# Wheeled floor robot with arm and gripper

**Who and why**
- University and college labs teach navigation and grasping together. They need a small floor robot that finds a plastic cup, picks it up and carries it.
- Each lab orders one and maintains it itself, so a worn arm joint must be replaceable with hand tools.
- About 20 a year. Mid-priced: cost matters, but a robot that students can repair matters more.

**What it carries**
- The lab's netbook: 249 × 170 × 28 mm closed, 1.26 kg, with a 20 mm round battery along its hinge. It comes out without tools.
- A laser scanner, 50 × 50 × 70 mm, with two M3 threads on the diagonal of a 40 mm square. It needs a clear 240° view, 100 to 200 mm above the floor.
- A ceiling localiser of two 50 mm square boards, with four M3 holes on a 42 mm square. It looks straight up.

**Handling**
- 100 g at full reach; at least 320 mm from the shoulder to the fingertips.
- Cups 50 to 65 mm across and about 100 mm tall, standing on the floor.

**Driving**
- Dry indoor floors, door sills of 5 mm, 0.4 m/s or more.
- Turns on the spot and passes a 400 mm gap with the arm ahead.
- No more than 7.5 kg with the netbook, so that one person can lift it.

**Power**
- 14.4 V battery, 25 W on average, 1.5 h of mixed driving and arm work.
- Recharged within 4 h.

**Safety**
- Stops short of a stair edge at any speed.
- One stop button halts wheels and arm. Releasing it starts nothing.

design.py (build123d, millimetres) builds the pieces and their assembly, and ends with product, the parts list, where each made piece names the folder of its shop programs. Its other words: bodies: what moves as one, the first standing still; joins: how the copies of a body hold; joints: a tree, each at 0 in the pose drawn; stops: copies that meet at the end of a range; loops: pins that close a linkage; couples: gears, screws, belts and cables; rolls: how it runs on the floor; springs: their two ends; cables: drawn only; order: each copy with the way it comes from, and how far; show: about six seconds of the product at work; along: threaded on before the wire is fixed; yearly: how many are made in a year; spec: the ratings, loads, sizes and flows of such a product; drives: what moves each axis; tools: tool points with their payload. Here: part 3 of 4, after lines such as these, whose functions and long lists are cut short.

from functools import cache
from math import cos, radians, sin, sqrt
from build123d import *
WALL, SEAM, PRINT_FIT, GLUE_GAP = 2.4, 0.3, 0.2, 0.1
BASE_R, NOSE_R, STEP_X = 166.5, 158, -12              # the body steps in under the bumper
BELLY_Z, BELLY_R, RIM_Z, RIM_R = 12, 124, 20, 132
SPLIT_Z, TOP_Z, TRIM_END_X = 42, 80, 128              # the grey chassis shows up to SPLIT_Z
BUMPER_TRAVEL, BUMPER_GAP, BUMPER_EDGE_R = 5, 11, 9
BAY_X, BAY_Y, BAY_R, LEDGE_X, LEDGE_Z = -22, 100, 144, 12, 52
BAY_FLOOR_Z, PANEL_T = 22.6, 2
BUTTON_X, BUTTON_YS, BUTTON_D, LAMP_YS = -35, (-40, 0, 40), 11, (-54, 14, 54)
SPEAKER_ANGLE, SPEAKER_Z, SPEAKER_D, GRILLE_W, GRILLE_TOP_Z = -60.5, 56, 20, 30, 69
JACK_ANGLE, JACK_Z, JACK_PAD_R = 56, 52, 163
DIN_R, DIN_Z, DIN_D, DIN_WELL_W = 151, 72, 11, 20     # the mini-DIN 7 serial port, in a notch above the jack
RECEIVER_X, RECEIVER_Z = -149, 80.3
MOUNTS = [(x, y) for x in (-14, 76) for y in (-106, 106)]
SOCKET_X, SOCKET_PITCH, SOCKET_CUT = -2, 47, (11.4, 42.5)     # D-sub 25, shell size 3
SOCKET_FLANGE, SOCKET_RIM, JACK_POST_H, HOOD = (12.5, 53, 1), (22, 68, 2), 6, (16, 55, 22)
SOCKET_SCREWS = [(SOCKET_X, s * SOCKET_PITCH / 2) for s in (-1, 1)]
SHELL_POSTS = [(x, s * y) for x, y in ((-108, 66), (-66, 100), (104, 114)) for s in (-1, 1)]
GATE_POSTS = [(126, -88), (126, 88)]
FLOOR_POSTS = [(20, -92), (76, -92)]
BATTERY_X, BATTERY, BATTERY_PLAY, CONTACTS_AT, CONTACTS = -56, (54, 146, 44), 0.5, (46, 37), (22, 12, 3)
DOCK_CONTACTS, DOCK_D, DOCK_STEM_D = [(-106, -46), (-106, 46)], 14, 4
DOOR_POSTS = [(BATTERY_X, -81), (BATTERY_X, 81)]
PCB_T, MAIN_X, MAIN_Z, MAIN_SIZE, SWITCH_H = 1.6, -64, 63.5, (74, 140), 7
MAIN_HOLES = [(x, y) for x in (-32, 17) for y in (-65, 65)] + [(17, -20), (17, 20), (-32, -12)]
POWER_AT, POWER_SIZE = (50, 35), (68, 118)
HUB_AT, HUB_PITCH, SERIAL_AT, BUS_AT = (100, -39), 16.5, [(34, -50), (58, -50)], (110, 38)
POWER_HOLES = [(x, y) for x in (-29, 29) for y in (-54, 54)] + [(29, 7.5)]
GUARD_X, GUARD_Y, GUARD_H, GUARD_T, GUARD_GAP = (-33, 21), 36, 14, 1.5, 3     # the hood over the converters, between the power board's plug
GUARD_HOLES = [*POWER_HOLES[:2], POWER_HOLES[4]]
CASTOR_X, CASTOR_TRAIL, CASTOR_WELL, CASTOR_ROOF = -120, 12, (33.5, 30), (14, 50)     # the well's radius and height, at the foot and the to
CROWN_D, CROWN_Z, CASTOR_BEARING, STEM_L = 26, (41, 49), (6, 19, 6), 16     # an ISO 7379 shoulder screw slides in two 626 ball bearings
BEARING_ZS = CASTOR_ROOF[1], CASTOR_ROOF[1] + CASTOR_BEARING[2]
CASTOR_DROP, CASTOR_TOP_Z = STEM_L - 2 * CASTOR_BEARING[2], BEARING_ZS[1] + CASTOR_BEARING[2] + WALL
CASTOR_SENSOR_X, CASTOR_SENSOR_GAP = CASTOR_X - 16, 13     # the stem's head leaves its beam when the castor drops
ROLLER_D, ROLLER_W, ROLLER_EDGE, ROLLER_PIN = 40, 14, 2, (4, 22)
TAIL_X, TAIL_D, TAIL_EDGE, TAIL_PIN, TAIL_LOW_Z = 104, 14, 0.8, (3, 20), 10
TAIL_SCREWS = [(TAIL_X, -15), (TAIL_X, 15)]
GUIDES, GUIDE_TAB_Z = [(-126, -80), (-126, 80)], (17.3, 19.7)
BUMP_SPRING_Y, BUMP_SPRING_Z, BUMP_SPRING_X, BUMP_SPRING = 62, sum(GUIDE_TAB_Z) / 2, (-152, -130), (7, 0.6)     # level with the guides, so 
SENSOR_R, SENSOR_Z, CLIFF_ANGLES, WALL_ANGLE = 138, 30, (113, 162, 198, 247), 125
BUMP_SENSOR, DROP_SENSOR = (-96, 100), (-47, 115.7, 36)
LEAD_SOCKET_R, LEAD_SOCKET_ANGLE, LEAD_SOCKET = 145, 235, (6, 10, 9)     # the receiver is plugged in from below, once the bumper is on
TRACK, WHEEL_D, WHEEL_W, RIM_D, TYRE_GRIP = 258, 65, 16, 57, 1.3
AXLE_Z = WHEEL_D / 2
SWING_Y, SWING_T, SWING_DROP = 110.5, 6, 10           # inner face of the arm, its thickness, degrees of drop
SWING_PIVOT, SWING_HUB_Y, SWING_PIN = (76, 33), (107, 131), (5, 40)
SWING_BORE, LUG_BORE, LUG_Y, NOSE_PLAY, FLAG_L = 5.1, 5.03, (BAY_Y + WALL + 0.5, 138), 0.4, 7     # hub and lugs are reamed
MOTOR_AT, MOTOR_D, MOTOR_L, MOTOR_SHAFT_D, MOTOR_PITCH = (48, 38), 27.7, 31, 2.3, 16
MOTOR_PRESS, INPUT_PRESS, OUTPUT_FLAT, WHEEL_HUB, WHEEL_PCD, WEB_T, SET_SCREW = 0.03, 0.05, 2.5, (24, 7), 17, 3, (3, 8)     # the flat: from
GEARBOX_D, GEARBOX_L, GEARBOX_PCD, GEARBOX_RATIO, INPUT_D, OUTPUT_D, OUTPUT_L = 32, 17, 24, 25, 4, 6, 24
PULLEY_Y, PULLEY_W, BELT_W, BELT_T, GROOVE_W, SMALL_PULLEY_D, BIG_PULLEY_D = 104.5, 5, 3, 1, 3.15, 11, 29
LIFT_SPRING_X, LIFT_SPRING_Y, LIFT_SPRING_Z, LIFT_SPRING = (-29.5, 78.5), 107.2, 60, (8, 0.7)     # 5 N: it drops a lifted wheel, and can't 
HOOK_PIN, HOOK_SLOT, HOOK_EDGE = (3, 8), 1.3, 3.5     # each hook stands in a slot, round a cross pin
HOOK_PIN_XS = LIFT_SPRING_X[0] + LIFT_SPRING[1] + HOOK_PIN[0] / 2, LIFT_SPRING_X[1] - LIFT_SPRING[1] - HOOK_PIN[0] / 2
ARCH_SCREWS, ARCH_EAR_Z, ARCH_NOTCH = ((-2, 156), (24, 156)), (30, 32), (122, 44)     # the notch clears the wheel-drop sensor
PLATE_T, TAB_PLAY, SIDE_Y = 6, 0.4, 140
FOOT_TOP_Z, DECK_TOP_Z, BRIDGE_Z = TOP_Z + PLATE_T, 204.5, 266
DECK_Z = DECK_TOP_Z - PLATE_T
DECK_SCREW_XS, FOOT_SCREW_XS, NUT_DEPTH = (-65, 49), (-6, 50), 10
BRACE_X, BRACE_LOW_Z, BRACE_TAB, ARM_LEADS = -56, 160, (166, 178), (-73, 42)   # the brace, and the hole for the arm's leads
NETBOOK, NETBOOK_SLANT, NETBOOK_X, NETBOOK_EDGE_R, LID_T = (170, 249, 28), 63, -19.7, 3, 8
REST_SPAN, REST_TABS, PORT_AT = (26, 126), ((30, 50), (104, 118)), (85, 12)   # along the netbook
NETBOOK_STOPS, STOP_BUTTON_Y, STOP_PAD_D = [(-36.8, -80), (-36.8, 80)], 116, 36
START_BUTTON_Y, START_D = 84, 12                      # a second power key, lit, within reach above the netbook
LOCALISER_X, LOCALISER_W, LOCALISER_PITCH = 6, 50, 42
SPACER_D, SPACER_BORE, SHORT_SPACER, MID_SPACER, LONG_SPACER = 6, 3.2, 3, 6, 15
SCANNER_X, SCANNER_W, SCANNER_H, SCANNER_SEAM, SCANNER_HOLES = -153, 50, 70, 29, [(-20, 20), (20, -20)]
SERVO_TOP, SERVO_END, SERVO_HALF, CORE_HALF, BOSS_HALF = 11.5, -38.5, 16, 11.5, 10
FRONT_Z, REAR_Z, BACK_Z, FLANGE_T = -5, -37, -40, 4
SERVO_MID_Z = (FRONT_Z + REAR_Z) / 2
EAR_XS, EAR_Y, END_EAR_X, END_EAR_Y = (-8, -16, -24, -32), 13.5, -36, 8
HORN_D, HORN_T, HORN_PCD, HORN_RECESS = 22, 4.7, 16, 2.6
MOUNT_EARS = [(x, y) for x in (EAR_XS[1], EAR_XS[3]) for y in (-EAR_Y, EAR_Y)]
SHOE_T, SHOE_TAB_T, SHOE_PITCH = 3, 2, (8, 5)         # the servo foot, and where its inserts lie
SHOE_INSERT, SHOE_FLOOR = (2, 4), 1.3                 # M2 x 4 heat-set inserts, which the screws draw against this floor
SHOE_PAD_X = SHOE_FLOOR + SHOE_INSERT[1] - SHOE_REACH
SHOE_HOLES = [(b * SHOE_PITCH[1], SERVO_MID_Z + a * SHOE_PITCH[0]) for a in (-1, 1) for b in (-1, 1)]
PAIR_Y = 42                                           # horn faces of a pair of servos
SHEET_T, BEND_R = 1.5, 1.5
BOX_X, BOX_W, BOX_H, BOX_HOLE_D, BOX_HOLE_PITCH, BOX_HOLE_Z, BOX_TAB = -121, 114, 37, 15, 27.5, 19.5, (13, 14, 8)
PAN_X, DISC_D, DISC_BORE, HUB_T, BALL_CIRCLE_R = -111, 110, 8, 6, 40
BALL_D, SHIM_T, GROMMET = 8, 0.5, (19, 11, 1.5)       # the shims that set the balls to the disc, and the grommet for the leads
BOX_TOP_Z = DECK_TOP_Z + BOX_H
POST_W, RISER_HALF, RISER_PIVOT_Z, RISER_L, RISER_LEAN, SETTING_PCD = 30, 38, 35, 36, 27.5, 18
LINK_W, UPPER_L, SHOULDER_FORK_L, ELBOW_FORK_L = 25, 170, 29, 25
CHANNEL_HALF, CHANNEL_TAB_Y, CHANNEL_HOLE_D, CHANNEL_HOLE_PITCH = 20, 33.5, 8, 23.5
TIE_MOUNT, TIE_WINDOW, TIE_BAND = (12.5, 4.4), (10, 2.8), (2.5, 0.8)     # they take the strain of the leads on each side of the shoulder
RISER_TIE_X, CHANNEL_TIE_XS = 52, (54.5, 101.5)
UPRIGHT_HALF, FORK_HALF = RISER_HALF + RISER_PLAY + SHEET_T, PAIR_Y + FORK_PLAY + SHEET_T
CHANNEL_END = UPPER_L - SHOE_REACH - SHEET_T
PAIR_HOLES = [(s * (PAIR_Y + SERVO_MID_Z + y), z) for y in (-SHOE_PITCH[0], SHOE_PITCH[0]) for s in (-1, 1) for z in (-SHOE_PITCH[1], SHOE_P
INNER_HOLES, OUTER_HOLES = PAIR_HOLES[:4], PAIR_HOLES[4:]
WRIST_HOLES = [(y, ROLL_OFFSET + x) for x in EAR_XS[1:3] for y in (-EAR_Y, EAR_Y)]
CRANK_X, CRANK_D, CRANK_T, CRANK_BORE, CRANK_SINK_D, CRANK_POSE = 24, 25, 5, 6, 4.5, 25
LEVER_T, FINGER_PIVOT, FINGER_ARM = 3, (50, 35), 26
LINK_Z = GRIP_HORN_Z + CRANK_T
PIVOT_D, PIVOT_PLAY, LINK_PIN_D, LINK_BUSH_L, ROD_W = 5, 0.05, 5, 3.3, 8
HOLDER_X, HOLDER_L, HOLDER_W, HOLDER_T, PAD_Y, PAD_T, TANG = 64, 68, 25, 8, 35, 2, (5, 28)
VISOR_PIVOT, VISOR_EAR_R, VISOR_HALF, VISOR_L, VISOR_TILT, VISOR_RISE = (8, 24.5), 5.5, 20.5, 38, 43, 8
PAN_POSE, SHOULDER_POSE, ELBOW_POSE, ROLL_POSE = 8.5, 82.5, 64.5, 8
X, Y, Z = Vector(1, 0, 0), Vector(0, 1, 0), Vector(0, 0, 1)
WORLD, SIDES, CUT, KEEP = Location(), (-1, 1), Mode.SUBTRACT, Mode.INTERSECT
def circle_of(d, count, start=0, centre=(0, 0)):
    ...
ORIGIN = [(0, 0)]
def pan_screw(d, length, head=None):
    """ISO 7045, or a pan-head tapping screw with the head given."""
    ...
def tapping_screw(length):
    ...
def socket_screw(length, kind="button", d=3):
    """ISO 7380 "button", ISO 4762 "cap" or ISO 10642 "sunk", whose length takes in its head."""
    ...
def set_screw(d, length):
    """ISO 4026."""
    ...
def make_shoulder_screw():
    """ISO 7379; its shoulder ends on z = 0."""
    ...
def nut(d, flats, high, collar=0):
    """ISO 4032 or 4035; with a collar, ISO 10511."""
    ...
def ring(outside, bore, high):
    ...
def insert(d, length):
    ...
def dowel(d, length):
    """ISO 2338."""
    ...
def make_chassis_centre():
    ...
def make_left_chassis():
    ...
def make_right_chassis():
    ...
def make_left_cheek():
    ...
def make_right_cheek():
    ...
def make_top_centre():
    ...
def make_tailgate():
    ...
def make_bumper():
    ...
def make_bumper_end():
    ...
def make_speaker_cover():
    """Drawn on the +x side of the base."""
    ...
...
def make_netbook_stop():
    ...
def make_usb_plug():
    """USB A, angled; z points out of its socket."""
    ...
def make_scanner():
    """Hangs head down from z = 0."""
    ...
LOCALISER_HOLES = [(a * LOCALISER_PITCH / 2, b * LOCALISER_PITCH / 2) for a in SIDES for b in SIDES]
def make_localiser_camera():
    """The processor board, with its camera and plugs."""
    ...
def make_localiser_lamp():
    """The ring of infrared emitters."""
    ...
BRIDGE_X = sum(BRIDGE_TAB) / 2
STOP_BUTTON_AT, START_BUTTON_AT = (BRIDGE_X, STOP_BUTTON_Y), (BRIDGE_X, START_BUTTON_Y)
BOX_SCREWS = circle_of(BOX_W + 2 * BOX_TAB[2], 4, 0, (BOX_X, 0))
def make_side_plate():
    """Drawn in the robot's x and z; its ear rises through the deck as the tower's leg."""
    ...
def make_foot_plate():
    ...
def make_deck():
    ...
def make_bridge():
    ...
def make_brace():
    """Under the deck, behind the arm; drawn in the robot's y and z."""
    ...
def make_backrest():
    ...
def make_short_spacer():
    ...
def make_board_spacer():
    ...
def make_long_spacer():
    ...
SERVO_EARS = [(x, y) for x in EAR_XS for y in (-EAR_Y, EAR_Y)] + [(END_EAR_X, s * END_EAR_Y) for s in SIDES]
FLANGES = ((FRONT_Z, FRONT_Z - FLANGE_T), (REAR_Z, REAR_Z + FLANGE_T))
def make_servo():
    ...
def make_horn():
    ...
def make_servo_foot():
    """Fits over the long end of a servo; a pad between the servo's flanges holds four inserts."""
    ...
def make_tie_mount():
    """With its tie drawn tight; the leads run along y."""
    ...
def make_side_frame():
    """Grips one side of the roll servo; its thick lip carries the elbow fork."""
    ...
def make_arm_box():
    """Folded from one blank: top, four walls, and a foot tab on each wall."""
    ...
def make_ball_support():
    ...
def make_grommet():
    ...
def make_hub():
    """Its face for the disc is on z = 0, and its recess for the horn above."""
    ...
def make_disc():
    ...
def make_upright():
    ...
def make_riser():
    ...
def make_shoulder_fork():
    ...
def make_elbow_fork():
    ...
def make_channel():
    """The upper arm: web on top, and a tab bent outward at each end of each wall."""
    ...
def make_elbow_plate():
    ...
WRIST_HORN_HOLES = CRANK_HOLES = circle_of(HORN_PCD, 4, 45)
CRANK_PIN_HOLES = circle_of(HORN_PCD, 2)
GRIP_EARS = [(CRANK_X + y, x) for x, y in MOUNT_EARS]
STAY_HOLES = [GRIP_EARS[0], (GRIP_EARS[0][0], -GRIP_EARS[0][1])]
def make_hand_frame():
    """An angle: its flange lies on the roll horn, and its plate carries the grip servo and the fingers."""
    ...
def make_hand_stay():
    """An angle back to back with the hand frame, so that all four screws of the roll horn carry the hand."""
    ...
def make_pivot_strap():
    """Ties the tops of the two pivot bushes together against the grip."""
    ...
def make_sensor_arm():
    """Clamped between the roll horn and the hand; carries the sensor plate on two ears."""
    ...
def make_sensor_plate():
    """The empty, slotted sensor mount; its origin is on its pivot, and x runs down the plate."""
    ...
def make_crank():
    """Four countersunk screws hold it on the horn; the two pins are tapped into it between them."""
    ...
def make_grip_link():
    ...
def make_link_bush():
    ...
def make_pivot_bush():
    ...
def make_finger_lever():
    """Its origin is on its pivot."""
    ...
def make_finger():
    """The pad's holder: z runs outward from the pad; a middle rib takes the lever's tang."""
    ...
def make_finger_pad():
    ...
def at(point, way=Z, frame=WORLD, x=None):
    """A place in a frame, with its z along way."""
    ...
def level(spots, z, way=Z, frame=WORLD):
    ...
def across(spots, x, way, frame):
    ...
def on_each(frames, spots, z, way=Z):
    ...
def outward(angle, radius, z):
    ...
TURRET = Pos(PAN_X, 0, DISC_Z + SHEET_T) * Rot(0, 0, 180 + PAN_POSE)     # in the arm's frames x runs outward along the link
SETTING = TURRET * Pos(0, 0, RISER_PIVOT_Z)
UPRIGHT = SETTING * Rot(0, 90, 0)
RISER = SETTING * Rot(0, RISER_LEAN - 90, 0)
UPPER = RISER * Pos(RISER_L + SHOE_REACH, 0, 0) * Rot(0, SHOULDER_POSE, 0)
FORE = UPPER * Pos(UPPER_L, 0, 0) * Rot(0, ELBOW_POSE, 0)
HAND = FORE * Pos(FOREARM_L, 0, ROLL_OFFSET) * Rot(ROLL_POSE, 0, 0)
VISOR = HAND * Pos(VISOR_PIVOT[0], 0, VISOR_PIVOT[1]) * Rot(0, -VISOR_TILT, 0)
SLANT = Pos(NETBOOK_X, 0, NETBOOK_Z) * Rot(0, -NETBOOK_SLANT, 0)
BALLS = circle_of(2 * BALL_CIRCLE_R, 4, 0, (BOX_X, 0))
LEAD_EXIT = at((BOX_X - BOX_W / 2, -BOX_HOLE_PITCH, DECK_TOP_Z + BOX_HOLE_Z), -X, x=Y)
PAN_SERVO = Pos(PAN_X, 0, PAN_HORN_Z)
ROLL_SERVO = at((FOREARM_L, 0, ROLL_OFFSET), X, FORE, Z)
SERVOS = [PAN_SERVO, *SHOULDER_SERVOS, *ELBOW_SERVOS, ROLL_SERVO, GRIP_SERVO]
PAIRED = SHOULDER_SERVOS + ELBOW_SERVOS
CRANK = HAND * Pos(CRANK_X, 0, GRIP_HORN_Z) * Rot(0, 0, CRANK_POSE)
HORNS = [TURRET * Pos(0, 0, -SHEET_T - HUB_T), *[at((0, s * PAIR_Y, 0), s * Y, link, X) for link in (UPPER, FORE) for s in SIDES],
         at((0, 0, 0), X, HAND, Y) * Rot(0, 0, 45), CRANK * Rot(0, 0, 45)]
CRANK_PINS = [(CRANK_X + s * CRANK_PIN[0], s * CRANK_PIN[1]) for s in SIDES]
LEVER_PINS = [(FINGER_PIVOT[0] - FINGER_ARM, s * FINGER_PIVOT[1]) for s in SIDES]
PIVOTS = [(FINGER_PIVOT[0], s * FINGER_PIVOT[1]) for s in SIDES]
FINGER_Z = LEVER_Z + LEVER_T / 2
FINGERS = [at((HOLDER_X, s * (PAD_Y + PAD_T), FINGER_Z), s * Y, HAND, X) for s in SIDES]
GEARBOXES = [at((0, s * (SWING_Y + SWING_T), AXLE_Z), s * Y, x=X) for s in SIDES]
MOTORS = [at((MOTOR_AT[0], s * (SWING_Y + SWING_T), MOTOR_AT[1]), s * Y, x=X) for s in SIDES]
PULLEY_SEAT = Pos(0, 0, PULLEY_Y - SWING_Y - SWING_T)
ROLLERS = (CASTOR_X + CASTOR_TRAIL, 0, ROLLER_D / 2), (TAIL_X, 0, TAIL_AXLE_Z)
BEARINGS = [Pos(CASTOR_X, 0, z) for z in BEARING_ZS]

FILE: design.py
HOOK_PINS = [at((x, s * y, LIFT_SPRING_Z), s * Y) for s in SIDES for x, y in zip(HOOK_PIN_XS, (SWING_Y - NOSE_PLAY - HOOK_PIN[1], LIFT_SPRING_Y - HOOK_PIN[1] / 2))]
LEAD_PLUG = Rot(0, 0, LEAD_SOCKET_ANGLE) * Pos(LEAD_SOCKET_R, 0, RIM_Z)
SERIAL_PORT = Rot(0, 0, JACK_ANGLE) * Pos(DIN_R, 0, DIN_Z)
BAY_PLUG = Pos(SOCKET_X, 0, LEDGE_Z + SOCKET_FLANGE[2] + JACK_POST_H)
STOP_BUTTON, START_BUTTON = [Pos(*spot, BRIDGE_Z + PLATE_T) for spot in (STOP_BUTTON_AT, START_BUTTON_AT)]
CLIFF_SENSORS = [Rot(0, 0, a) * Pos(SENSOR_R, 0, SENSOR_Z) for a in CLIFF_ANGLES]
WALL_SENSOR = Rot(0, 0, WALL_ANGLE) * Pos(SENSOR_R, 0, SENSOR_Z)
BUMP_SENSORS = [Pos(BUMP_SENSOR[0], s * BUMP_SENSOR[1], SENSOR_Z) * Rot(0, 0, 180) for s in SIDES]
DROP_SENSORS = [Pos(DROP_SENSOR[0], s * DROP_SENSOR[1], DROP_SENSOR[2]) for s in SIDES]
CASTOR_SENSOR = Pos(CASTOR_SENSOR_X, 0, CASTOR_TOP_Z)
TIES = [RISER * Pos(RISER_TIE_X, PAIR_Y + SERVO_MID_Z, CORE_HALF), *[at((x, CHANNEL_HALF - SHEET_T, (TIE_MOUNT[0] - LINK_W) / 2), -Y, UPPER, Z) for x in CHANNEL_TIE_XS]]
CONTACT_BLOCK = at((BATTERY_X - BATTERY[0] / 2 - BATTERY_PLAY - WALL, *CONTACTS_AT), X, x=Z)
MAIN = Pos(MAIN_X, 0, MAIN_Z)
BAY_Z = BAY_FLOOR_Z + PANEL_T
POWER = Pos(*POWER_AT, BAY_Z + MID_SPACER)
LOCALISER = Pos(LOCALISER_X, 0, BRIDGE_Z + PLATE_T)
LAMP_Z = MID_SPACER + PCB_T + LONG_SPACER
SCANNER = Pos(SCANNER_X, 0, DECK_Z - SHORT_SPACER)
DECK_SCREWS = [(x, s * SIDE_Y) for s in SIDES for x in DECK_SCREW_XS]
FOOT_SCREWS = [(x, s * SIDE_Y) for s in SIDES for x in FOOT_SCREW_XS]
BRIDGE_SCREWS = [(BRIDGE_X, s * SIDE_Y) for s in SIDES]
SIDE_NUTS = level(FOOT_SCREWS, FOOT_TOP_Z + NUT_DEPTH) + level(DECK_SCREWS, DECK_Z - NUT_DEPTH, -Z) + level(BRIDGE_SCREWS, BRIDGE_Z - NUT_DEPTH, -Z)

if __name__ == "__main__":
    m2x6, m2x8, m2x12 = pan_screw(2, 6), pan_screw(2, 8), pan_screw(2, 12)
    m3x8, m3x16, button_m3x12, button_m3x20 = pan_screw(3, 8), pan_screw(3, 16), socket_screw(12), socket_screw(20)
    short_tapper, long_tapper = tapping_screw(9.5), tapping_screw(13)
    m2_nut, m3_nut, lock_nut = nut(2, 4, 1.6), nut(3, 5.5, 2.4), nut(3, 5.5, 2.4, 1.6)
    m3_washer, wide_washer, short_spacer = ring(7, 3.2, 0.5), ring(12, 3.2, 1), make_short_spacer()

    def many(piece, places):
        return [place * piece for place in places]

    assembly = Compound(children=[
        make_chassis_centre(),  # Chassis centre-1
        make_left_chassis(),  # Left chassis-1
        make_right_chassis(),  # Right chassis-1
        make_top_centre(),  # Top centre-1
        make_left_cheek(),  # Left cheek-1
        make_right_cheek(),  # Right cheek-1
        make_tailgate(),  # Tailgate-1
        make_bumper(),  # Bumper-1
        make_bumper_end(),  # Bumper end-1
        Rot(0, 0, SPEAKER_ANGLE) * make_speaker_cover(),  # Speaker cover-1
        outward(SPEAKER_ANGLE, BASE_R - WALL, SPEAKER_Z) * make_speaker(),  # Speaker-1
        Pos(0, 0, TOP_Z - 1) * make_name_plate(),  # Name plate-1
        Pos(RECEIVER_X, 0, RECEIVER_Z) * make_receiver(),  # Infrared receiver-1
        Pos(0, 0, BAY_FLOOR_Z) * make_bay_floor(),  # Bay floor-1
        Pos(BATTERY_X, 0, BELLY_Z) * make_battery(),  # Battery-1
        CONTACT_BLOCK * make_battery_contacts(),  # Battery contacts-1
        Pos(BATTERY_X, 0, BELLY_Z - PANEL_T) * make_battery_door(),  # Battery door-1
        *many(make_dock_contact(), level(DOCK_CONTACTS, BELLY_Z)),  # Dock contact
        LEAD_PLUG * make_lead_socket(),  # Receiver socket-1
        LEAD_PLUG * make_lead_plug(),  # Receiver plug-1
        *many(long_tapper, level(SHELL_POSTS, SPLIT_Z - WALL, -Z)),  # Shell screw
        *many(long_tapper, level(GATE_POSTS, RIM_Z, -Z)),  # Tailgate screw
        *many(short_tapper, level(DOOR_POSTS, BELLY_Z - PANEL_T, -Z)),  # Door screw
        *many(short_tapper, level(FLOOR_POSTS, BAY_Z)),  # Floor screw
        *many(insert(3, 6), level(MOUNTS, TOP_Z)),  # Mount insert
        *many(make_bumper_spring(), [at((BUMP_SPRING_X[0], s * BUMP_SPRING_Y, BUMP_SPRING_Z), X) for s in SIDES]),  # Bumper spring
        *many(short_spacer, level(GUIDES, RIM_Z, -Z)),  # Guide bush
        *many(wide_washer, level(GUIDES, RIM_Z - SHORT_SPACER, -Z)),  # Guide washer
        *many(long_tapper, level(GUIDES, RIM_Z - SHORT_SPACER - 1, -Z)),  # Guide screw

        Pos(0, -SWING_Y, 0) * make_left_swing_arm(),  # Left swing arm-1
        Pos(0, SWING_Y, 0) * make_right_swing_arm(),  # Right swing arm-1
        *many(dowel(*SWING_PIN), [at((SWING_PIVOT[0], s * LUG_Y[0], SWING_PIVOT[1]), s * Y) for s in SIDES]),  # Swing pin
        *many(make_suspension_spring(), [at((LIFT_SPRING_X[0], s * LIFT_SPRING_Y, LIFT_SPRING_Z), X, x=-Z) for s in SIDES]),  # Suspension spring
        *many(dowel(*HOOK_PIN), HOOK_PINS),  # Hook pin
        *many(make_gearbox(), GEARBOXES),  # Gearbox
        *many(make_gearbox_input(), GEARBOXES),  # Gearbox input
        *many(make_gearbox_output(), GEARBOXES),  # Gearbox output
        *many(pan_screw(2.5, 8), on_each(GEARBOXES, GEARBOX_HOLES, WALL - SWING_T, -Z)),  # Gearbox screw, thread lock
        *many(make_motor(), MOTORS),  # Wheel motor
        *many(make_motor_rotor(), MOTORS),  # Wheel motor rotor
        *many(pan_screw(2.5, 6), on_each(MOTORS, MOTOR_HOLES, WALL - SWING_T, -Z)),  # Motor screw, thread lock
        *many(make_motor_pulley(), [place * PULLEY_SEAT for place in MOTORS]),  # Motor pulley
        *many(make_gearbox_pulley(), [place * PULLEY_SEAT for place in GEARBOXES]),  # Gearbox pulley
        *many(make_belt(), [Pos(0, s * (PULLEY_Y + PULLEY_W / 2), 0) for s in SIDES]),  # Belt
        *many(make_wheel_hub(), on_each(GEARBOXES, ORIGIN, SHOULDER_Z)),  # Wheel hub
        *many(set_screw(*SET_SCREW), [at((OUTPUT_FLAT + SET_SCREW[1], 0, (SHOULDER_Z + HUB_FACE_Z) / 2), X, place) for place in GEARBOXES]),  # Hub set screw, thread lock
        *many(make_wheel(), GEARBOXES),  # Wheel
        *many(m3x8, on_each(GEARBOXES, WHEEL_HOLES, HUB_FACE_Z + WEB_T)),  # Wheel bolt, thread lock
        *many(make_tyre(), [at((0, s * TRACK / 2, AXLE_Z), s * Y, x=X) for s in SIDES]),  # Tyre
        *many(ring(9, 3.2, 0.8), on_each(GEARBOXES, ORIGIN, HUB_FACE_Z)),  # Wheel washer
        *many(m3x8, on_each(GEARBOXES, ORIGIN, HUB_FACE_Z + 0.8)),  # Wheel screw, thread lock
        make_left_wheel_arch(),  # Left wheel arch-1
        make_right_wheel_arch(),  # Right wheel arch-1
        *many(short_tapper, level([(x, s * y) for s in SIDES for x, y in ARCH_SCREWS], ARCH_EAR_Z[1])),  # Arch screw
        Pos(CASTOR_X, 0, 0) * make_castor_fork(),  # Castor fork-1
        Pos(CASTOR_X, 0, CROWN_Z[0]) * nut(5, 8, 4.7),  # Castor nut-1
        Pos(CASTOR_X, 0, CROWN_Z[1]) * ring(10, 5.3, 1),  # Castor washer-1
        *many(ring(CASTOR_BEARING[1], 10.8, CASTOR_BEARING[2]), BEARINGS),  # Castor bearing outer ring
        *many(ring(10.2, CASTOR_BEARING[0], CASTOR_BEARING[2]), BEARINGS),  # Castor bearing inner ring
        BEARINGS[0] * make_shoulder_screw(),  # Castor screw, thread lock-1
        at(ROLLERS[0], Y) * make_roller(),  # Roller-1
        at(ROLLERS[0], Y) * Pos(0, 0, -ROLLER_PIN[1] / 2) * dowel(*ROLLER_PIN),  # Roller pin-1
        Pos(TAIL_X, 0, 0) * make_tail_bracket(),  # Tail bracket-1
        *many(short_tapper, level(TAIL_SCREWS, TAIL_LOW_Z, -Z)),  # Tail screw
        at(ROLLERS[1], Y) * make_tail_roller(),  # Tail roller-1
        at(ROLLERS[1], Y) * Pos(0, 0, -TAIL_PIN[1] / 2) * dowel(*TAIL_PIN),  # Tail pin-1

        MAIN * make_main_board(),  # Main board-1
        *many(tapping_screw(6.5), level(MAIN_HOLES, PCB_T, Z, MAIN)),  # Board screw
        *many(make_tact_switch(), level([(BUTTON_X, y) for y in BUTTON_YS], MAIN_Z + PCB_T)),  # Key switch
        *many(make_plunger(), level([(BUTTON_X, y) for y in BUTTON_YS], MAIN_Z + PCB_T)),  # Key plunger
        *many(make_button(), level([(BUTTON_X, y) for y in BUTTON_YS], MAIN_Z + PCB_T + SWITCH_H)),  # Button
        *many(sensor("down"), CLIFF_SENSORS),  # Cliff sensor
        WALL_SENSOR * sensor("ahead"),  # Wall sensor-1
        *many(sensor("slot"), BUMP_SENSORS),  # Bump sensor
        *many(sensor("slot"), DROP_SENSORS),  # Wheel drop sensor
        CASTOR_SENSOR * sensor("wide slot"),  # Castor drop sensor-1
        *many(short_tapper, on_each([*CLIFF_SENSORS, WALL_SENSOR, *BUMP_SENSORS, *DROP_SENSORS, CASTOR_SENSOR], ORIGIN, 2)),  # Sensor screw
        outward(JACK_ANGLE, BASE_R, JACK_Z) * make_jack(),  # Charging jack-1
        outward(JACK_ANGLE, JACK_PAD_R - 2, JACK_Z) * nut(8, 10, 2),  # Jack nut-1
        Pos(SOCKET_X, 0, LEDGE_Z) * make_bay_socket(),  # Bay socket-1
        *many(make_jack_post(), level(SOCKET_SCREWS, LEDGE_Z + SOCKET_FLANGE[2])),  # Jack post
        *many(m3_nut, level(SOCKET_SCREWS, LEDGE_Z - WALL, -Z)),  # Socket nut
        BAY_PLUG * make_bay_plug(),  # Bay plug-1
        *many(make_plug_screw(), level([(0, y) for _, y in SOCKET_SCREWS], HOOD[2], Z, BAY_PLUG)),  # Plug screw
        SERIAL_PORT * make_serial_port(),  # Serial port-1
        POWER * make_power_board(),  # Power board-1
        *many(make_board_spacer(), level(POWER_HOLES, 0, -Z, POWER) + level(LOCALISER_HOLES, 0, Z, LOCALISER)),  # Board spacer
        POWER * Pos(0, 0, PCB_T) * make_converter_guard(),  # Converter guard-1
        *many(tapping_screw(16), level(GUARD_HOLES, PCB_T + GUARD_T, Z, POWER) + level(POWER_HOLES[2:4], PCB_T, Z, POWER)),  # Power board screw
        Pos(*HUB_AT, BAY_Z) * make_usb_hub(),  # USB hub-1
        *many(case((18, 46, 10)), level(SERIAL_AT, BAY_Z)),  # Serial adapter
        Pos(*BUS_AT, BAY_Z) * case((24, 60, 14)),  # Servo bus adapter-1

        Pos(0, 0, TOP_Z) * make_foot_plate(),  # Foot plate-1
        *many(make_side_plate(), [at((0, s * SIDE_Y + PLATE_T / 2, 0), -Y, x=X) for s in SIDES]),  # Side plate
        at((BRACE_X - PLATE_T / 2, 0, 0), X, x=Y) * make_brace(),  # Brace-1
        SLANT * Pos(0, 0, -PLATE_T) * make_backrest(),  # Backrest-1
        Pos(0, 0, DECK_Z) * make_deck(),  # Deck-1
        Pos(0, 0, BRIDGE_Z) * make_bridge(),  # Bridge-1
        *many(button_m3x12, level(MOUNTS, FOOT_TOP_Z)),  # Mount screw
        *many(button_m3x20, level(FOOT_SCREWS, TOP_Z, -Z)),  # Foot plate screw
        *many(button_m3x20, level(DECK_SCREWS, DECK_TOP_Z) + level(BRIDGE_SCREWS, BRIDGE_Z + PLATE_T)),  # Frame screw
        *many(m3_nut, [place * Rot(0, 0, 90) for place in SIDE_NUTS] + level(BOX_SCREWS[:1], DECK_Z - NUT_DEPTH, -Z)),  # Trapped nut
        *many(make_netbook_stop(), level(NETBOOK_STOPS, FOOT_TOP_Z, -Z)),  # Netbook stop
        SLANT * make_netbook(),  # Netbook-1
        at((PORT_AT[0], -NETBOOK[1] / 2, PORT_AT[1]), -Y, SLANT, X) * make_usb_plug(),  # USB plug-1
        STOP_BUTTON * make_stop_button(),  # Stop button-1
        STOP_BUTTON * make_stop_button_head(),  # Stop button head-1
        STOP_BUTTON * Pos(0, 0, -PLATE_T - 3) * nut(16, 19, 3),  # Stop button nut-1
        START_BUTTON * make_start_button(),  # Start button-1
        START_BUTTON * make_start_button_head(),  # Start button head-1
        START_BUTTON * Pos(0, 0, -PLATE_T - 2) * nut(START_D, 14, 2),  # Start button nut-1
        SCANNER * make_scanner(),  # Laser scanner-1
        *many(short_spacer, level(SCANNER_HOLES, 0, Z, SCANNER) + level(LOCALISER_HOLES, LAMP_Z + PCB_T, Z, LOCALISER)),  # Short spacer
        *many(button_m3x12, level(SCANNER_HOLES, SHORT_SPACER + PLATE_T, Z, SCANNER)),  # Scanner screw
        LOCALISER * Pos(0, 0, MID_SPACER) * make_localiser_camera(),  # Localiser camera-1
        LOCALISER * Pos(0, 0, LAMP_Z) * make_localiser_lamp(),  # Localiser emitters-1
        *many(make_long_spacer(), level(LOCALISER_HOLES, MID_SPACER + PCB_T, Z, LOCALISER)),  # Long spacer
        *many(socket_screw(40, "cap"), level(LOCALISER_HOLES, LAMP_Z + PCB_T + SHORT_SPACER, Z, LOCALISER)),  # Localiser screw
        *many(m3_nut, level(LOCALISER_HOLES, -PLATE_T, -Z, LOCALISER)),  # Localiser nut

        Pos(BOX_X, 0, DECK_TOP_Z) * make_arm_box(),  # Arm box-1
        *many(button_m3x12, level(BOX_SCREWS[1:], DECK_TOP_Z + SHEET_T)),  # Box screw
        Pos(*BOX_SCREWS[0], DECK_TOP_Z + SHEET_T) * socket_screw(20),  # Brace screw-1
        *many(m3_nut, level(BOX_SCREWS[1:], DECK_Z, -Z)),  # Box nut
        LEAD_EXIT * make_grommet(),  # Grommet-1
        *many(ring(20, 5.3, SHIM_T), level(BALLS, BOX_TOP_Z)),  # Ball shim
        *many(make_ball_support(), level(BALLS, BOX_TOP_Z + SHIM_T)),  # Ball support
        *many(nut(5, 8, 2.5), level(BALLS, BOX_TOP_Z - SHEET_T, -Z)),  # Ball support nut
        *many(make_servo(), SERVOS),  # Servo
        *many(make_horn(), HORNS),  # Servo horn
        *many(m3x8, on_each(HORNS, ORIGIN, -HORN_RECESS)),  # Horn centre screw
        *many(m2x6, level(MOUNT_EARS, FRONT_Z + SHEET_T, Z, PAN_SERVO)),  # Pan servo screw
        at((0, 0, HUB_T), -Z, HORNS[0], X) * make_hub(),  # Hub-1
        TURRET * Pos(0, 0, -SHEET_T) * make_disc(),  # Turntable disc-1
        UPRIGHT * make_upright(),  # Upright-1
        *many(m2x12, level(circle_of(HORN_PCD, 4), SHEET_T, Z, TURRET)),  # Hub screw
        RISER * make_riser(),  # Riser-1
        *many(m3x8, [at((0, s * UPRIGHT_HALF, 0), s * Y, SETTING) for s in SIDES]),  # Setting pivot
        *many(lock_nut, [at((0, s * (RISER_HALF - SHEET_T), 0), -s * Y, SETTING) for s in SIDES]),  # Setting pivot nut
        *many(m2x6, [at((x, s * UPRIGHT_HALF, z), s * Y, SETTING) for s in SIDES for x, z in circle_of(SETTING_PCD, 2)]),  # Setting screw, thread lock
        *many(m2_nut, [at((x, s * (RISER_HALF - SHEET_T), z), -s * Y, SETTING) for s in SIDES for x, z in circle_of(SETTING_PCD, 2)]),  # Setting nut
        *many(make_servo_foot(), PAIRED),  # Servo foot
        *many(m2x6, [place for servo in PAIRED for z, way in ((FRONT_Z + SHOE_TAB_T, Z), (REAR_Z - SHOE_TAB_T, -Z)) for place in level(SERVO_EARS[-2:], z, way, servo)]),  # Foot screw
        *many(insert(*SHOE_INSERT), [place for servo in PAIRED for place in across(SHOE_HOLES, SHOE_PAD_X, X, servo)]),  # Foot insert
        *many(m2x6, across(PAIR_HOLES, RISER_L - SHEET_T, -X, RISER)),  # Riser screw
        UPPER * make_shoulder_fork(),  # Shoulder fork-1
        *many(m2x6, on_each(HORNS[1:5], circle_of(HORN_PCD, 4), FORK_HALF - PAIR_Y)),  # Horn screw
        UPPER * make_channel(),  # Upper arm channel-1
        *many(m3x8, across(OUTER_HOLES, SHOULDER_FORK_L - SHEET_T, -X, UPPER)),  # Fork screw, thread lock
        *many(m3_washer, across(OUTER_HOLES, SHOULDER_FORK_L + SHEET_T, X, UPPER)),  # Fork washer
        *many(m3_nut, across(OUTER_HOLES, SHOULDER_FORK_L + SHEET_T + 0.5, X, UPPER)),  # Fork nut
        *many(make_tie_mount(), TIES),  # Tie mount
        at((CHANNEL_END, 0, 0), X, UPPER, Y) * make_elbow_plate(),  # Elbow plate-1
        *many(m2x6, across(INNER_HOLES, CHANNEL_END, -X, UPPER)),  # Plate screw
        *many(m2x8, across(OUTER_HOLES, CHANNEL_END - SHEET_T, -X, UPPER)),  # Channel screw
        FORE * make_elbow_fork(),  # Elbow fork-1
        *many(make_side_frame(), [ROLL_SERVO, ROLL_SERVO * Pos(EAR_XS[0] + EAR_XS[-1], 0, 0) * Rot(0, 0, 180)]),  # Side frame
        *many(m2x6, level([(x, y) for x in (EAR_XS[0], EAR_XS[-1]) for y in (-EAR_Y, EAR_Y)], FRONT_Z + SHOE_TAB_T, Z, ROLL_SERVO)),  # Side frame screw
        *many(m2x8, across(WRIST_HOLES, ELBOW_FORK_L - SHEET_T, -X, FORE)),  # Wrist screw

        HAND * make_sensor_arm(),  # Sensor arm-1
        HAND * make_hand_frame(),  # Hand frame-1
        HAND * make_hand_stay(),  # Hand stay-1
        *many(m2x6, across(WRIST_HORN_HOLES, 2 * SHEET_T, X, HAND)),  # Hand screw
        *many(m2x6, level(GRIP_EARS[1:], 0, Z, HAND)),  # Grip servo screw
        *many(m2x6, level(STAY_HOLES, SHEET_T, Z, HAND)),  # Stay screw
        *many(m2_nut, level(STAY_HOLES[1:], -SHEET_T, -Z, HAND)),  # Stay nut
        VISOR * make_sensor_plate(),  # Sensor plate-1
        *many(m3x8, [at((0, s * (VISOR_HALF + SHEET_T), 0), s * Y, VISOR) for s in SIDES]),  # Sensor plate screw
        *many(lock_nut, [at((0, s * (VISOR_HALF - SHEET_T), 0), -s * Y, VISOR) for s in SIDES]),  # Sensor plate nut
        CRANK * make_crank(),  # Crank-1

        *many(socket_screw(8, "sunk", 2), level(CRANK_HOLES, CRANK_T, Z, CRANK)),  # Crank screw
        *many(make_grip_link(), [at((*a, LINK_Z + 0.15), Z, HAND, Vector(b) - Vector(a)) for a, b in zip(CRANK_PINS, LEVER_PINS)]),  # Grip link
        *many(make_link_bush(), level(CRANK_PINS + LEVER_PINS, LINK_Z, Z, HAND)),  # Link bush
        *many(m3_washer, level(CRANK_PINS + LEVER_PINS, LINK_Z + LINK_BUSH_L, Z, HAND)),  # Link washer
        *many(socket_screw(8), level(CRANK_PINS, LINK_Z + LINK_BUSH_L + 0.5, Z, HAND)),  # Crank pin screw, thread lock
        *many(socket_screw(8), level(LEVER_PINS, LINK_Z + LINK_BUSH_L + 0.5, Z, HAND)),  # Lever pin screw, thread lock
        *many(make_pivot_bush(), level(PIVOTS, 0, Z, HAND)),  # Pivot bush
        HAND * Pos(FINGER_PIVOT[0], 0, LINK_Z + 0.1) * make_pivot_strap(),  # Pivot strap-1
        *many(m3x16, level(PIVOTS, LINK_Z + 0.1 + SHEET_T, Z, HAND)),  # Pivot screw
        *many(lock_nut, level(PIVOTS, -SHEET_T, -Z, HAND)),  # Pivot nut
        *many(make_finger_lever(), [at((*pivot, FINGER_Z - s * LEVER_T / 2), s * Z, HAND, X) for s, pivot in zip(SIDES, PIVOTS)]),  # Finger lever
        *many(make_finger(), FINGERS),  # Finger
        *many(make_finger_pad(), [place * Pos(0, 0, -PAD_T) for place in FINGERS]),  # Finger pad
    ])


# ================================================================ the product
def point(frame, *xyz):
    return [round(v, 3) for v in (frame * Pos(*xyz)).position]


def heading(frame, way):
    return [round(v, 5) for v in (frame * Pos(way)).position - frame.position]


def some(name, last, first=1):
    return [f"{name}-{k}" for k in range(first, last + 1)]


def one(k, *names):
    return [f"{name}-{k}" for name in names]


def made(name, material, finish, **more):
    return {name: {"folder": name.lower().replace(" ", "_"), "material": material, "finish": finish, **more}}


def standard(size, *names, **more):
    return {name: {"bought": size, **more} for name in names}


def unit(name, bought, material, finish, grams, **more):
    return {name: {"bought": bought, "material": material, "finish": finish, "grams": grams, **more}}


def tapped(d, pitch, spots, span, male=False):
    return [{"male": male, "d": d, "pitch": pitch, "from": [x, y, span[0]], "to": [x, y, span[1]]} for x, y in spots]


def put(copies, way, travel, frame=WORLD):
    return {"put": [copies] if isinstance(copies, str) else copies, "from": heading(frame, way), "travel": travel}


def first(*copies):
    return {"put": list(copies)}


def hinge(name, on, moves, frame, spot, axis, **more):
    return {"name": name, "type": "hinge", "on": on, "moves": moves, "at": point(frame, *spot), "axis": heading(frame, axis), **more}


WHITE, GREY, BLACK, ANODISED, BRIGHT = "#e4e6ea plastic", "#9a9890 plastic", "#101110 plastic", "#4a524e anodised", "aluminium"
SHEET_ALU, SERVO_NAME = "aluminium 5052-H32", "smart servo AX-12+ 12 V 1.5 N m 254:1 with potentiometer"
GEARBOX_NAME, MOTOR_NAME = "planetary gearbox 32 mm 25:1 with ball bearings", "brushed DC motor 28 x 31, 14.4 V 6 W 11000 rpm, with optical encoder and suppression capacitors"
STOP_NAME = "latching emergency stop button 16 mm, three break contacts 24 V 10 A"
START_NAME = "lit push button 12 mm, one make contact 24 V 0.1 A, lamp 2 V 20 mA"
KEY_NAME, HANDS = "tact switch 6 x 6 x 7, 24 V 50 mA, with return dome", ("left", "right")

PIECES = {
    **made("Chassis centre", "PA12", GREY), **made("Left chassis", "PA12", GREY), **made("Right chassis", "PA12", GREY),
    **made("Top centre", "PA12", WHITE), **made("Left cheek", "PA12", WHITE), **made("Right cheek", "PA12", WHITE), **made("Tailgate", "PA12", WHITE),
    **made("Bumper", "PA12", WHITE), **made("Bumper end", "PA12", WHITE),
    **made("Speaker cover", "PA12", WHITE), **made("Button", "PA12", "#b8bab8 plastic"), **made("Name plate", "ABS", "#a4a9a4 plastic"),
    **made("Bay floor", "ABS", WHITE), **made("Battery door", "ABS", GREY),
    **made("Left swing arm", "PA12", "dark grey plastic"), **made("Right swing arm", "PA12", "dark grey plastic"), **made("Wheel", "PA12", "dark grey plastic"),
    **made("Left wheel arch", "PA12", "dark grey plastic"), **made("Right wheel arch", "PA12", "dark grey plastic"), **made("Converter guard", "PA12", "dark grey plastic"),
    **made("Castor fork", "PA12", "dark grey plastic"), **made("Tail bracket", "PA12", "dark grey plastic"), **made("Roller", "acetal (POM)", BLACK), **made("Tail roller", "acetal (POM)", BLACK),
    **made("Motor pulley", "acetal (POM)", BLACK), **made("Gearbox pulley", "acetal (POM)", BLACK),
    **made("Wheel hub", "aluminium 6061-T6", BRIGHT, threads=[*tapped(3, 0.5, WHEEL_HOLES, (0, WHEEL_HUB[1])),
                                                              {"male": False, "d": 3, "pitch": 0.5, "from": [WHEEL_HUB[0] / 2, 0, WHEEL_HUB[1] / 2], "to": [OUTPUT_FLAT, 0, WHEEL_HUB[1] / 2]}]),
    **made("Suspension spring", "spring steel", "steel"), **made("Bumper spring", "spring steel", "steel"),
    **made("Main board", "FR4", "green"), **made("Power board", "FR4", "green"),
    **{k: v for name in ("Foot plate", "Side plate", "Brace", "Backrest", "Deck", "Bridge") for k, v in made(name, "acrylic", BLACK).items()},
    **{k: v for name in ("Short spacer", "Board spacer", "Long spacer", "Link bush", "Pivot bush") for k, v in made(name, "brass C360", "nickel").items()},
    "Guide bush": made("Short spacer", "brass C360", "nickel")["Short spacer"],
    **{k: v for name in ("Arm box", "Turntable disc", "Upright", "Riser", "Shoulder fork", "Upper arm channel", "Elbow plate", "Elbow fork") for k, v in made(name, SHEET_ALU, ANODISED).items()},
    **{k: v for name in ("Hand frame", "Hand stay", "Pivot strap", "Sensor arm", "Sensor plate") for k, v in made(name, SHEET_ALU, "#8c918a anodised").items()},
    **made("Servo foot", "PA12", "#555c58 plastic"), **made("Side frame", "PA12", "#4a524e plastic"), **made("Hub", "aluminium 6061-T6", "#202320 anodised"),
    **made("Crank", "aluminium 6061-T6", "#202320 anodised", threads=tapped(3, 0.5, CRANK_PIN_HOLES, (0, CRANK_T))),
    **made("Grip link", "acetal (POM)", BLACK), **made("Finger lever", "aluminium 7075-T6", BRIGHT, threads=tapped(3, 0.5, [(-FINGER_ARM, 0)], (0, LEVER_T))),
    **made("Finger", "PA12", "#565b52 plastic"), **made("Finger pad", "rubber NR", "black rubber"),

    **unit("Servo", SERVO_NAME, "PA6-GF30", "#181a18 plastic", 51, threads=[t for span in FLANGES for t in tapped(2, 0.4, SERVO_EARS, span)]),
    **unit("Servo horn", SERVO_NAME, "acetal (POM)", "#181a18 plastic", 4, threads=tapped(2, 0.4, circle_of(HORN_PCD, 4), (0, -HORN_T)) + tapped(3, 0.5, ORIGIN, (-HORN_RECESS, -12))),
    **unit("Wheel motor", MOTOR_NAME, "steel", "zinc steel", 45, threads=tapped(2.5, 0.45, MOTOR_HOLES, (0, 3.5))),
    **unit("Wheel motor rotor", MOTOR_NAME, "steel", "steel", 20),
    **unit("Gearbox", GEARBOX_NAME, "steel", "steel", 55, threads=tapped(2.5, 0.45, GEARBOX_HOLES, (0, 6))),
    **unit("Gearbox input", GEARBOX_NAME, "steel", "steel", 3),
    **unit("Gearbox output", GEARBOX_NAME, "steel", "steel", 12, threads=tapped(3, 0.5, ORIGIN, (OUTPUT_L, OUTPUT_L - 9))),
    **unit("Belt", "elastic polyurethane flat belt 3 x 1, 150 long", "TPU", "black rubber", 1),
    **unit("Tyre", "treaded rubber tyre 65 x 16", "rubber", "black rubber", 14),
    **unit("Battery", "NiMH battery pack 14.4 V 3 Ah with thermal fuse, thermistor and three flat contacts", "ABS", "yellow plastic", 720),
    **unit("Battery contacts", "spring contact block, 3 poles, 15 A", "PA6", BLACK, 4),
    **unit("Dock contact", "charging contact 14 mm, 24 V 2 A, with solder stem", "brass", "nickel", 2),
    **unit("Receiver socket", "keyed panel socket, 3 poles, 2 mm pitch", "PA6", BLACK, 0.6), **unit("Receiver plug", "keyed plug, 3 poles, 2 mm pitch", "PA6", BLACK, 0.5),
    **unit("Serial port", "mini-DIN 7 panel socket", "PA6", BLACK, 4),
    **unit("Speaker", "loudspeaker 20 mm 32 ohm 0.5 W", "steel", BLACK, 3),
    **unit("Infrared receiver", "all-round infrared receiver 38 kHz 5 V", "PC", "#c9ccc6 plastic", 3),
    **unit("Cliff sensor", "reflective infrared sensor module 5 V", "ABS", BLACK, 2),
    **unit("Wall sensor", "side-looking infrared sensor module 5 V", "ABS", BLACK, 2),
    **unit("Bump sensor", "slotted photo interrupter module 5 V", "ABS", BLACK, 1),
    **unit("Wheel drop sensor", "slotted photo interrupter module 5 V", "ABS", BLACK, 1),
    **unit("Castor drop sensor", "slotted photo interrupter module 5 V, 13 mm slot", "ABS", BLACK, 2),
    **unit("Key switch", KEY_NAME, "PA6", BLACK, 0.25), **unit("Key plunger", KEY_NAME, "PA6", BLACK, 0.05),
    **unit("Bay socket", "D-sub 25 panel socket, 5 A a pin", "steel", "zinc steel", 10),
    **unit("Bay plug", "D-sub 25 plug with low side-entry hood, 5 A a pin", "ABS", BLACK, 24),
    **unit("Jack post", "D-sub jack post M3, 6 high", "brass", "nickel", 1, threads=tapped(3, 0.5, ORIGIN, (0, -8), True) + tapped(3, 0.5, ORIGIN, (JACK_POST_H, 1))),
    **unit("Plug screw", "D-sub thumbscrew M3 x 26", "steel", "nickel", 3.5, threads=tapped(3, 0.5, ORIGIN, (2 - HOOD[2], -4 - HOOD[2]), True)),
    **unit("Castor screw, thread lock", "shoulder screw ISO 7379 6 x 16, M5", "steel", "blackened steel", 7, threads=tapped(5, 0.8, ORIGIN, (0, -9.5), True)),
    **unit("USB hub", "self-powered USB 2.0 hub, 4 ports, 5 V 2 A supply input, 1 A a port", "ABS", BLACK, 30),
    **unit("Serial adapter", "USB to serial adapter 5 V", "ABS", BLACK, 12),
    **unit("Servo bus adapter", "USB to half-duplex servo bus adapter 5 V", "ABS", BLACK, 22),
    **unit("Netbook", "netbook 8.9 inch with its own six-cell battery", "PC-ABS", "#151615 plastic", 1260),
    **unit("USB plug", "USB A plug on its lead", "PVC", BLACK, 6),
    **unit("Stop button", STOP_NAME, "PA6", BLACK, 15, threads=tapped(16, 1, ORIGIN, (0, -14), True)), **unit("Stop button head", STOP_NAME, "PA6", "red plastic", 3),
    **unit("Stop button nut", "panel nut M16 x 1", "brass", "nickel", 3, threads=tapped(16, 1, ORIGIN, (0, 3))),
    **unit("Start button", START_NAME, "PA6", BLACK, 5, threads=tapped(START_D, 0.75, ORIGIN, (0, -12), True)), **unit("Start button head", START_NAME, "PC", "green plastic", 0.5),
    **unit("Start button nut", "panel nut M12 x 0.75", "brass", "nickel", 1, threads=tapped(START_D, 0.75, ORIGIN, (0, 2))),
    **unit("Tie mount", "self-adhesive cable tie mount 12.5 x 12.5 with 2.5 mm tie", "PA6", BLACK, 0.7),
    **unit("Jack nut", "panel nut M8 x 1", "brass", "nickel", 0.6, threads=tapped(8, 1, ORIGIN, (0, 2))),
    **unit("Laser scanner", "laser scanner URG-04LX-UG01, 240 degrees, 5 V 0.5 A", "PC", "#161816 plastic", 160, threads=tapped(3, 0.5, SCANNER_HOLES, (0, -5))),
    **unit("Localiser camera", "StarGazer localiser camera module 5 V 0.3 A", "FR4", "#1f2f24 plastic", 20),
    **unit("Localiser emitters", "StarGazer infrared emitter module 12 V 70 mA", "FR4", "#aeb6ae plastic", 12),
    **unit("Ball support", "ball transfer unit, 8 mm ball, 27 mm flange, M5 stud", "steel", "steel", 24, threads=tapped(5, 0.8, ORIGIN, (0, -6), True)),
    **unit("Ball shim", "laminated shim washer 5.3 x 20 x 0.5, peeled to height", "brass", "brass", 1.2),
    **unit("Grommet", "rubber grommet for a 15 mm hole in 1.5 mm sheet, bore 11", "rubber", "black rubber", 1),
    **unit("Guide washer", "wide washer 3.2 x 12 x 1", "steel", "zinc steel", 0.8), **unit("Wheel washer", "wide washer ISO 7093, 3.2 x 9 x 0.8", "steel", "zinc steel", 0.35),
    **standard("JACK 5.5x2.1", "Charging jack"), **standard("FOOT 10x6", "Netbook stop"), **standard("INSERT M3x6", "Mount insert"), **standard("INSERT M2x4", "Foot insert"),
    **standard("ISO2338 5x40", "Swing pin"), **standard("ISO2338 4x22", "Roller pin"), **standard("ISO2338 3x20", "Tail pin"), **standard("ISO2338 3x8", "Hook pin"),
    **standard("BEARING 626", "Castor bearing outer ring", "Castor bearing inner ring"), **standard("ISO4026 M3x8", "Hub set screw, thread lock"),
    **standard("TAPPING 2.9x6.5", "Board screw"), **standard("TAPPING 2.9x16", "Power board screw"),
    **standard("TAPPING 2.9x9.5", "Door screw", "Floor screw", "Sensor screw", "Tail screw", "Arch screw"),
    **standard("TAPPING 2.9x13", "Shell screw", "Tailgate screw", "Guide screw"),
    **standard("ISO7045 M2x6", "Pan servo screw", "Setting screw, thread lock", "Foot screw", "Riser screw", "Horn screw", "Plate screw", "Side frame screw", "Hand screw", "Grip servo screw", "Stay screw"),
    **standard("ISO7045 M2x8", "Channel screw", "Wrist screw"), **standard("ISO7045 M2x12", "Hub screw"), **standard("ISO10642 M2x8", "Crank screw"),
    **standard("ISO7045 M3x8", "Fork screw, thread lock"), **standard("ISO7045 M2.5x6", "Motor screw, thread lock"), **standard("ISO7045 M2.5x8", "Gearbox screw, thread lock"),
    **standard("ISO7045 M3x8", "Wheel screw, thread lock", "Wheel bolt, thread lock", "Horn centre screw", "Setting pivot", "Sensor plate screw"),
    **standard("ISO7045 M3x16", "Pivot screw"), **standard("ISO4762 M3x40", "Localiser screw", finish="stainless steel"),
    **standard("ISO7380 M3x8", "Crank pin screw, thread lock", "Lever pin screw, thread lock"), **standard("ISO7380 M3x12", "Mount screw", finish="stainless steel"),
    **standard("ISO7380 M3x12", "Scanner screw", "Box screw"), **standard("ISO7380 M3x20", "Frame screw", "Brace screw", "Foot plate screw"),
    **standard("ISO4032 M2", "Setting nut", "Stay nut"), **standard("ISO4032 M3", "Fork nut", "Trapped nut", "Localiser nut", "Box nut", "Socket nut"), **standard("ISO4032 M5", "Castor nut"),
    **standard("ISO4035 M5", "Ball support nut"), **standard("ISO10511 M3", "Setting pivot nut", "Sensor plate nut", "Pivot nut"),
    **standard("ISO7089 M3", "Link washer", "Fork washer"), **standard("ISO7089 M5", "Castor washer"),
}


def footed(k):
    """The k-th of the four paired servos, with its foot."""
    return [f"Servo-{k + 1}", f"Servo foot-{k}", *some("Foot screw", 4 * k, 4 * k - 3), *some("Foot insert", 4 * k, 4 * k - 3)]


def horn(k):
    return one(k, "Servo horn", "Horn centre screw")


BODIES = {
    "base": ["Chassis centre-1"],
    "bumper": ["Bumper-1", "Bumper end-1", "Infrared receiver-1"],
    "castor races": some("Castor bearing inner ring", 2), "castor": one(1, "Castor fork", "Castor nut", "Castor washer", "Castor screw, thread lock", "Roller pin"),
    "castor roller": ["Roller-1"], "tail roller": ["Tail roller-1"],
    "turret": [*horn(1), "Hub-1", "Turntable disc-1", "Upright-1", "Riser-1", *some("Hub screw", 4), *some("Setting pivot", 2), *some("Setting pivot nut", 2),
               *some("Setting screw, thread lock", 4), *some("Setting nut", 4), *some("Riser screw", 8), *footed(1), *footed(2), "Tie mount-1"],
    "upper arm": [*horn(2), *horn(3), "Shoulder fork-1", "Upper arm channel-1", "Elbow plate-1", *some("Horn screw", 8), *some("Fork screw, thread lock", 4), *some("Fork nut", 4),
                  *some("Fork washer", 4), *some("Tie mount", 3, 2), *some("Plate screw", 4), *some("Channel screw", 4), *footed(3), *footed(4)],
    "forearm": [*horn(4), *horn(5), "Elbow fork-1", *some("Horn screw", 16, 9), "Servo-6", *some("Side frame", 2), *some("Side frame screw", 4), *some("Wrist screw", 4)],
    "hand": [*horn(6), "Sensor arm-1", "Hand frame-1", "Hand stay-1", "Pivot strap-1", "Sensor plate-1", "Servo-7", *some("Hand screw", 4), *some("Grip servo screw", 3), "Stay nut-1",
             *[c for k in (1, 2) for c in one(k, "Sensor plate screw", "Sensor plate nut", "Stay screw", "Pivot bush", "Pivot screw", "Pivot nut")]],
    "crank": [*horn(7), "Crank-1", *some("Crank screw", 4), *[c for k in (1, 2) for c in one(k, "Link bush", "Link washer", "Crank pin screw, thread lock")]],
}
JOINTS = [
    {"name": "bump", "type": "slide", "on": "base", "moves": "bumper", "at": [GUIDES[0][0], 0, GUIDE_TAB_Z[0]], "axis": [1, 0, 0], "range": [0, BUMPER_TRAVEL]},
    hinge("castor swivel", "base", "castor races", WORLD, (CASTOR_X, 0, BEARING_ZS[1]), Z),
    {"name": "castor drop", "type": "slide", "on": "castor races", "moves": "castor", "at": [CASTOR_X, 0, BEARING_ZS[1]], "axis": [0, 0, -1], "range": [0, CASTOR_DROP], "lifted": True},
    hinge("castor wheel", "castor", "castor roller", WORLD, ROLLERS[0], Y),
    hinge("tail wheel", "base", "tail roller", WORLD, ROLLERS[1], Y),
    hinge("pan", "base", "turret", PAN_SERVO, (0, 0, 0), Z, range=[-150 - PAN_POSE, 150 - PAN_POSE]),
    # the servos turn 300 degrees
    hinge("shoulder", "turret", "upper arm", UPPER, (0, 0, 0), -Y, range=[-22.5, 157.5]),
    hinge("elbow", "upper arm", "forearm", FORE, (0, 0, 0), -Y, range=[ELBOW_POSE - 100, ELBOW_POSE + 100]),
    hinge("wrist roll", "forearm", "hand", HAND, (0, 0, 0), X, range=[-150 - ROLL_POSE, 150 - ROLL_POSE]),
    hinge("grip", "hand", "crank", CRANK, (0, 0, 0), -Z, range=[-12, 90]),
]
JOINS = [
    *[[f"{side} {name}-1", centre, "glue"] for side in ("Left", "Right") for name, centre in (("chassis", "Chassis centre-1"), ("cheek", "Top centre-1"))],
    ["Speaker cover-1", "Left cheek-1", "glue"], ["Speaker-1", "Speaker cover-1", "glue"], ["Name plate-1", "Top centre-1", "glue"], ["Infrared receiver-1", "Bumper-1", "glue"],
    ["Bumper end-1", "Bumper-1", "glue"], ["Receiver socket-1", "Left chassis-1", "glue"], ["Serial port-1", "Right cheek-1", "glue"],
    *[[c, "Chassis centre-1", "glue"] for c in ("Battery contacts-1", *some("Dock contact", 2), *some("Castor bearing outer ring", 2))],
    *[[c, "Left cheek-1" if y < 0 else "Right cheek-1", "press"] for c, (_, y) in zip(some("Mount insert", 4), MOUNTS)],      # knurled, and melted in hot
    *[[c, f"Servo foot-{k}", "press"] for k in (1, 2, 3, 4) for c in some("Foot insert", 4 * k, 4 * k - 3)],
    *[[c, on, "glue"] for c, on in zip(some("Tie mount", 3), ("Servo-3", "Upper arm channel-1", "Upper arm channel-1"))],
    *[[c, "Main board-1", "solder"] for c in some("Key switch", 3)], ["Roller pin-1", "Castor fork-1", "glue"], ["Tail pin-1", "Tail bracket-1", "glue"],
    ["Receiver plug-1", "Receiver socket-1", "press"], ["USB plug-1", "Netbook-1", "press"],      # plugged in, and held by their contacts' springs
    *[[c, "Bay floor-1", "glue"] for c in ("USB hub-1", "Serial adapter-1", "Serial adapter-2", "Servo bus adapter-1")],      # on self-adhesive hook-and-loop pads
    *[[c, "Foot plate-1", "glue"] for c in some("Netbook stop", 2)], ["Netbook-1", "Backrest-1", "rests"], ["Netbook-1", "Foot plate-1", "rests"],
]
COUPLES, LOOPS, STOPS = [], [], [{"joint": "bump", "at": end, "between": ["Bumper-1", stop]} for end, stop in ((0, "Guide bush-1"), (BUMPER_TRAVEL, "Chassis centre-1"))]
STOPS += [{"joint": "castor drop", "at": 0, "between": ["Castor washer-1", "Castor bearing inner ring-1"]},
          {"joint": "castor drop", "at": CASTOR_DROP, "between": ["Castor screw, thread lock-1", "Castor bearing inner ring-2"]}]
SPRINGS = [{"copy": f"Bumper spring-{k}", "from": ["base", [BUMP_SPRING_X[1], s * BUMP_SPRING_Y, BUMP_SPRING_Z]], "to": ["bumper", [BUMP_SPRING_X[0], s * BUMP_SPRING_Y, BUMP_SPRING_Z]]}
           for k, s in enumerate(SIDES, 1)]

for k, (s, hand) in enumerate(zip(SIDES, HANDS), 1):
    arm, swing_arm_copy = f"{hand} swing arm", f"{hand.title()} swing arm-1"
    BODIES |= {arm: [swing_arm_copy, f"Hook pin-{2 * k}", *one(k, "Gearbox", "Wheel motor", "Belt"), *some("Gearbox screw, thread lock", 4 * k, 4 * k - 3), *some("Motor screw, thread lock", 2 * k, 2 * k - 1)],
               f"{hand} wheel": [*one(k, "Wheel", "Tyre", "Gearbox output", "Wheel hub", "Hub set screw, thread lock", "Wheel washer", "Wheel screw, thread lock"), *some("Wheel bolt, thread lock", 3 * k, 3 * k - 2)],
               f"{hand} gearbox input": one(k, "Gearbox input", "Gearbox pulley"), f"{hand} rotor": one(k, "Wheel motor rotor", "Motor pulley")}
    JOINTS += [hinge(f"{hand} suspension", "base", arm, WORLD, (SWING_PIVOT[0], s * sum(SWING_HUB_Y) / 2, SWING_PIVOT[1]), -Y, range=[0, SWING_DROP], lifted=True),
               hinge(f"{hand} wheel", arm, f"{hand} wheel", WORLD, (0, s * TRACK / 2, AXLE_Z), Y),
               hinge(f"{hand} gearbox input", arm, f"{hand} gearbox input", WORLD, (0, s * SWING_Y, AXLE_Z), Y),
               hinge(f"{hand} rotor", arm, f"{hand} rotor", WORLD, (MOTOR_AT[0], s * SWING_Y, MOTOR_AT[1]), Y)]
    COUPLES += [{"follows": f"{hand} gearbox input", "drive": f"{hand} wheel", "ratio": GEARBOX_RATIO, "between": one(k, "Gearbox input", "Gearbox output"), "unit": True},
                {"follows": f"{hand} rotor", "drive": f"{hand} gearbox input", "between": one(k, "Motor pulley", "Gearbox pulley"), "belt": f"Belt-{k}"}]
    STOPS += [{"joint": f"{hand} suspension", "at": end, "between": [swing_arm_copy, stop]} for end, stop in ((0, f"{hand.title()} cheek-1"), (SWING_DROP, f"{hand.title()} chassis-1"))]
    SPRINGS += [{"copy": f"Suspension spring-{k}", "from": ["base", [LIFT_SPRING_X[0], s * LIFT_SPRING_Y, LIFT_SPRING_Z]], "to": [arm, [LIFT_SPRING_X[1], s * LIFT_SPRING_Y, LIFT_SPRING_Z]]}]
    JOINS += [[*one(k, "Tyre", "Wheel"), "press"]]      # stretched over the rim
    JOINS += [[*one(k, "Motor pulley", "Wheel motor rotor"), "press"], [*one(k, "Gearbox pulley", "Gearbox input"), "press"],
              [f"Hook pin-{2 * k - 1}", f"{hand.title()} chassis-1", "glue"], [f"Hook pin-{2 * k}", swing_arm_copy, "glue"]]

for k, hand in enumerate(reversed(HANDS), 1):
    BODIES |= {f"{hand} finger": [*one(k, "Finger lever", "Finger", "Finger pad", "Lever pin screw, thread lock"), *one(k + 2, "Link bush", "Link washer")], f"{hand} link": [f"Grip link-{k}"]}
    JOINTS += [hinge(f"{hand} finger", "hand", f"{hand} finger", HAND, (*PIVOTS[k - 1], FINGER_Z), Z),
               hinge(f"{hand} link", "crank", f"{hand} link", HAND, (*CRANK_PINS[k - 1], LINK_Z + LEVER_T / 2), Z)]
    LOOPS += [{"between": [f"{hand} link", f"{hand} finger"], "at": point(HAND, *LEVER_PINS[k - 1], LINK_Z + LEVER_T / 2), "axis": heading(HAND, Z)}]
    JOINS += [[*one(k, "Finger", "Finger lever"), "glue"], [*one(k, "Finger pad", "Finger"), "glue"]]
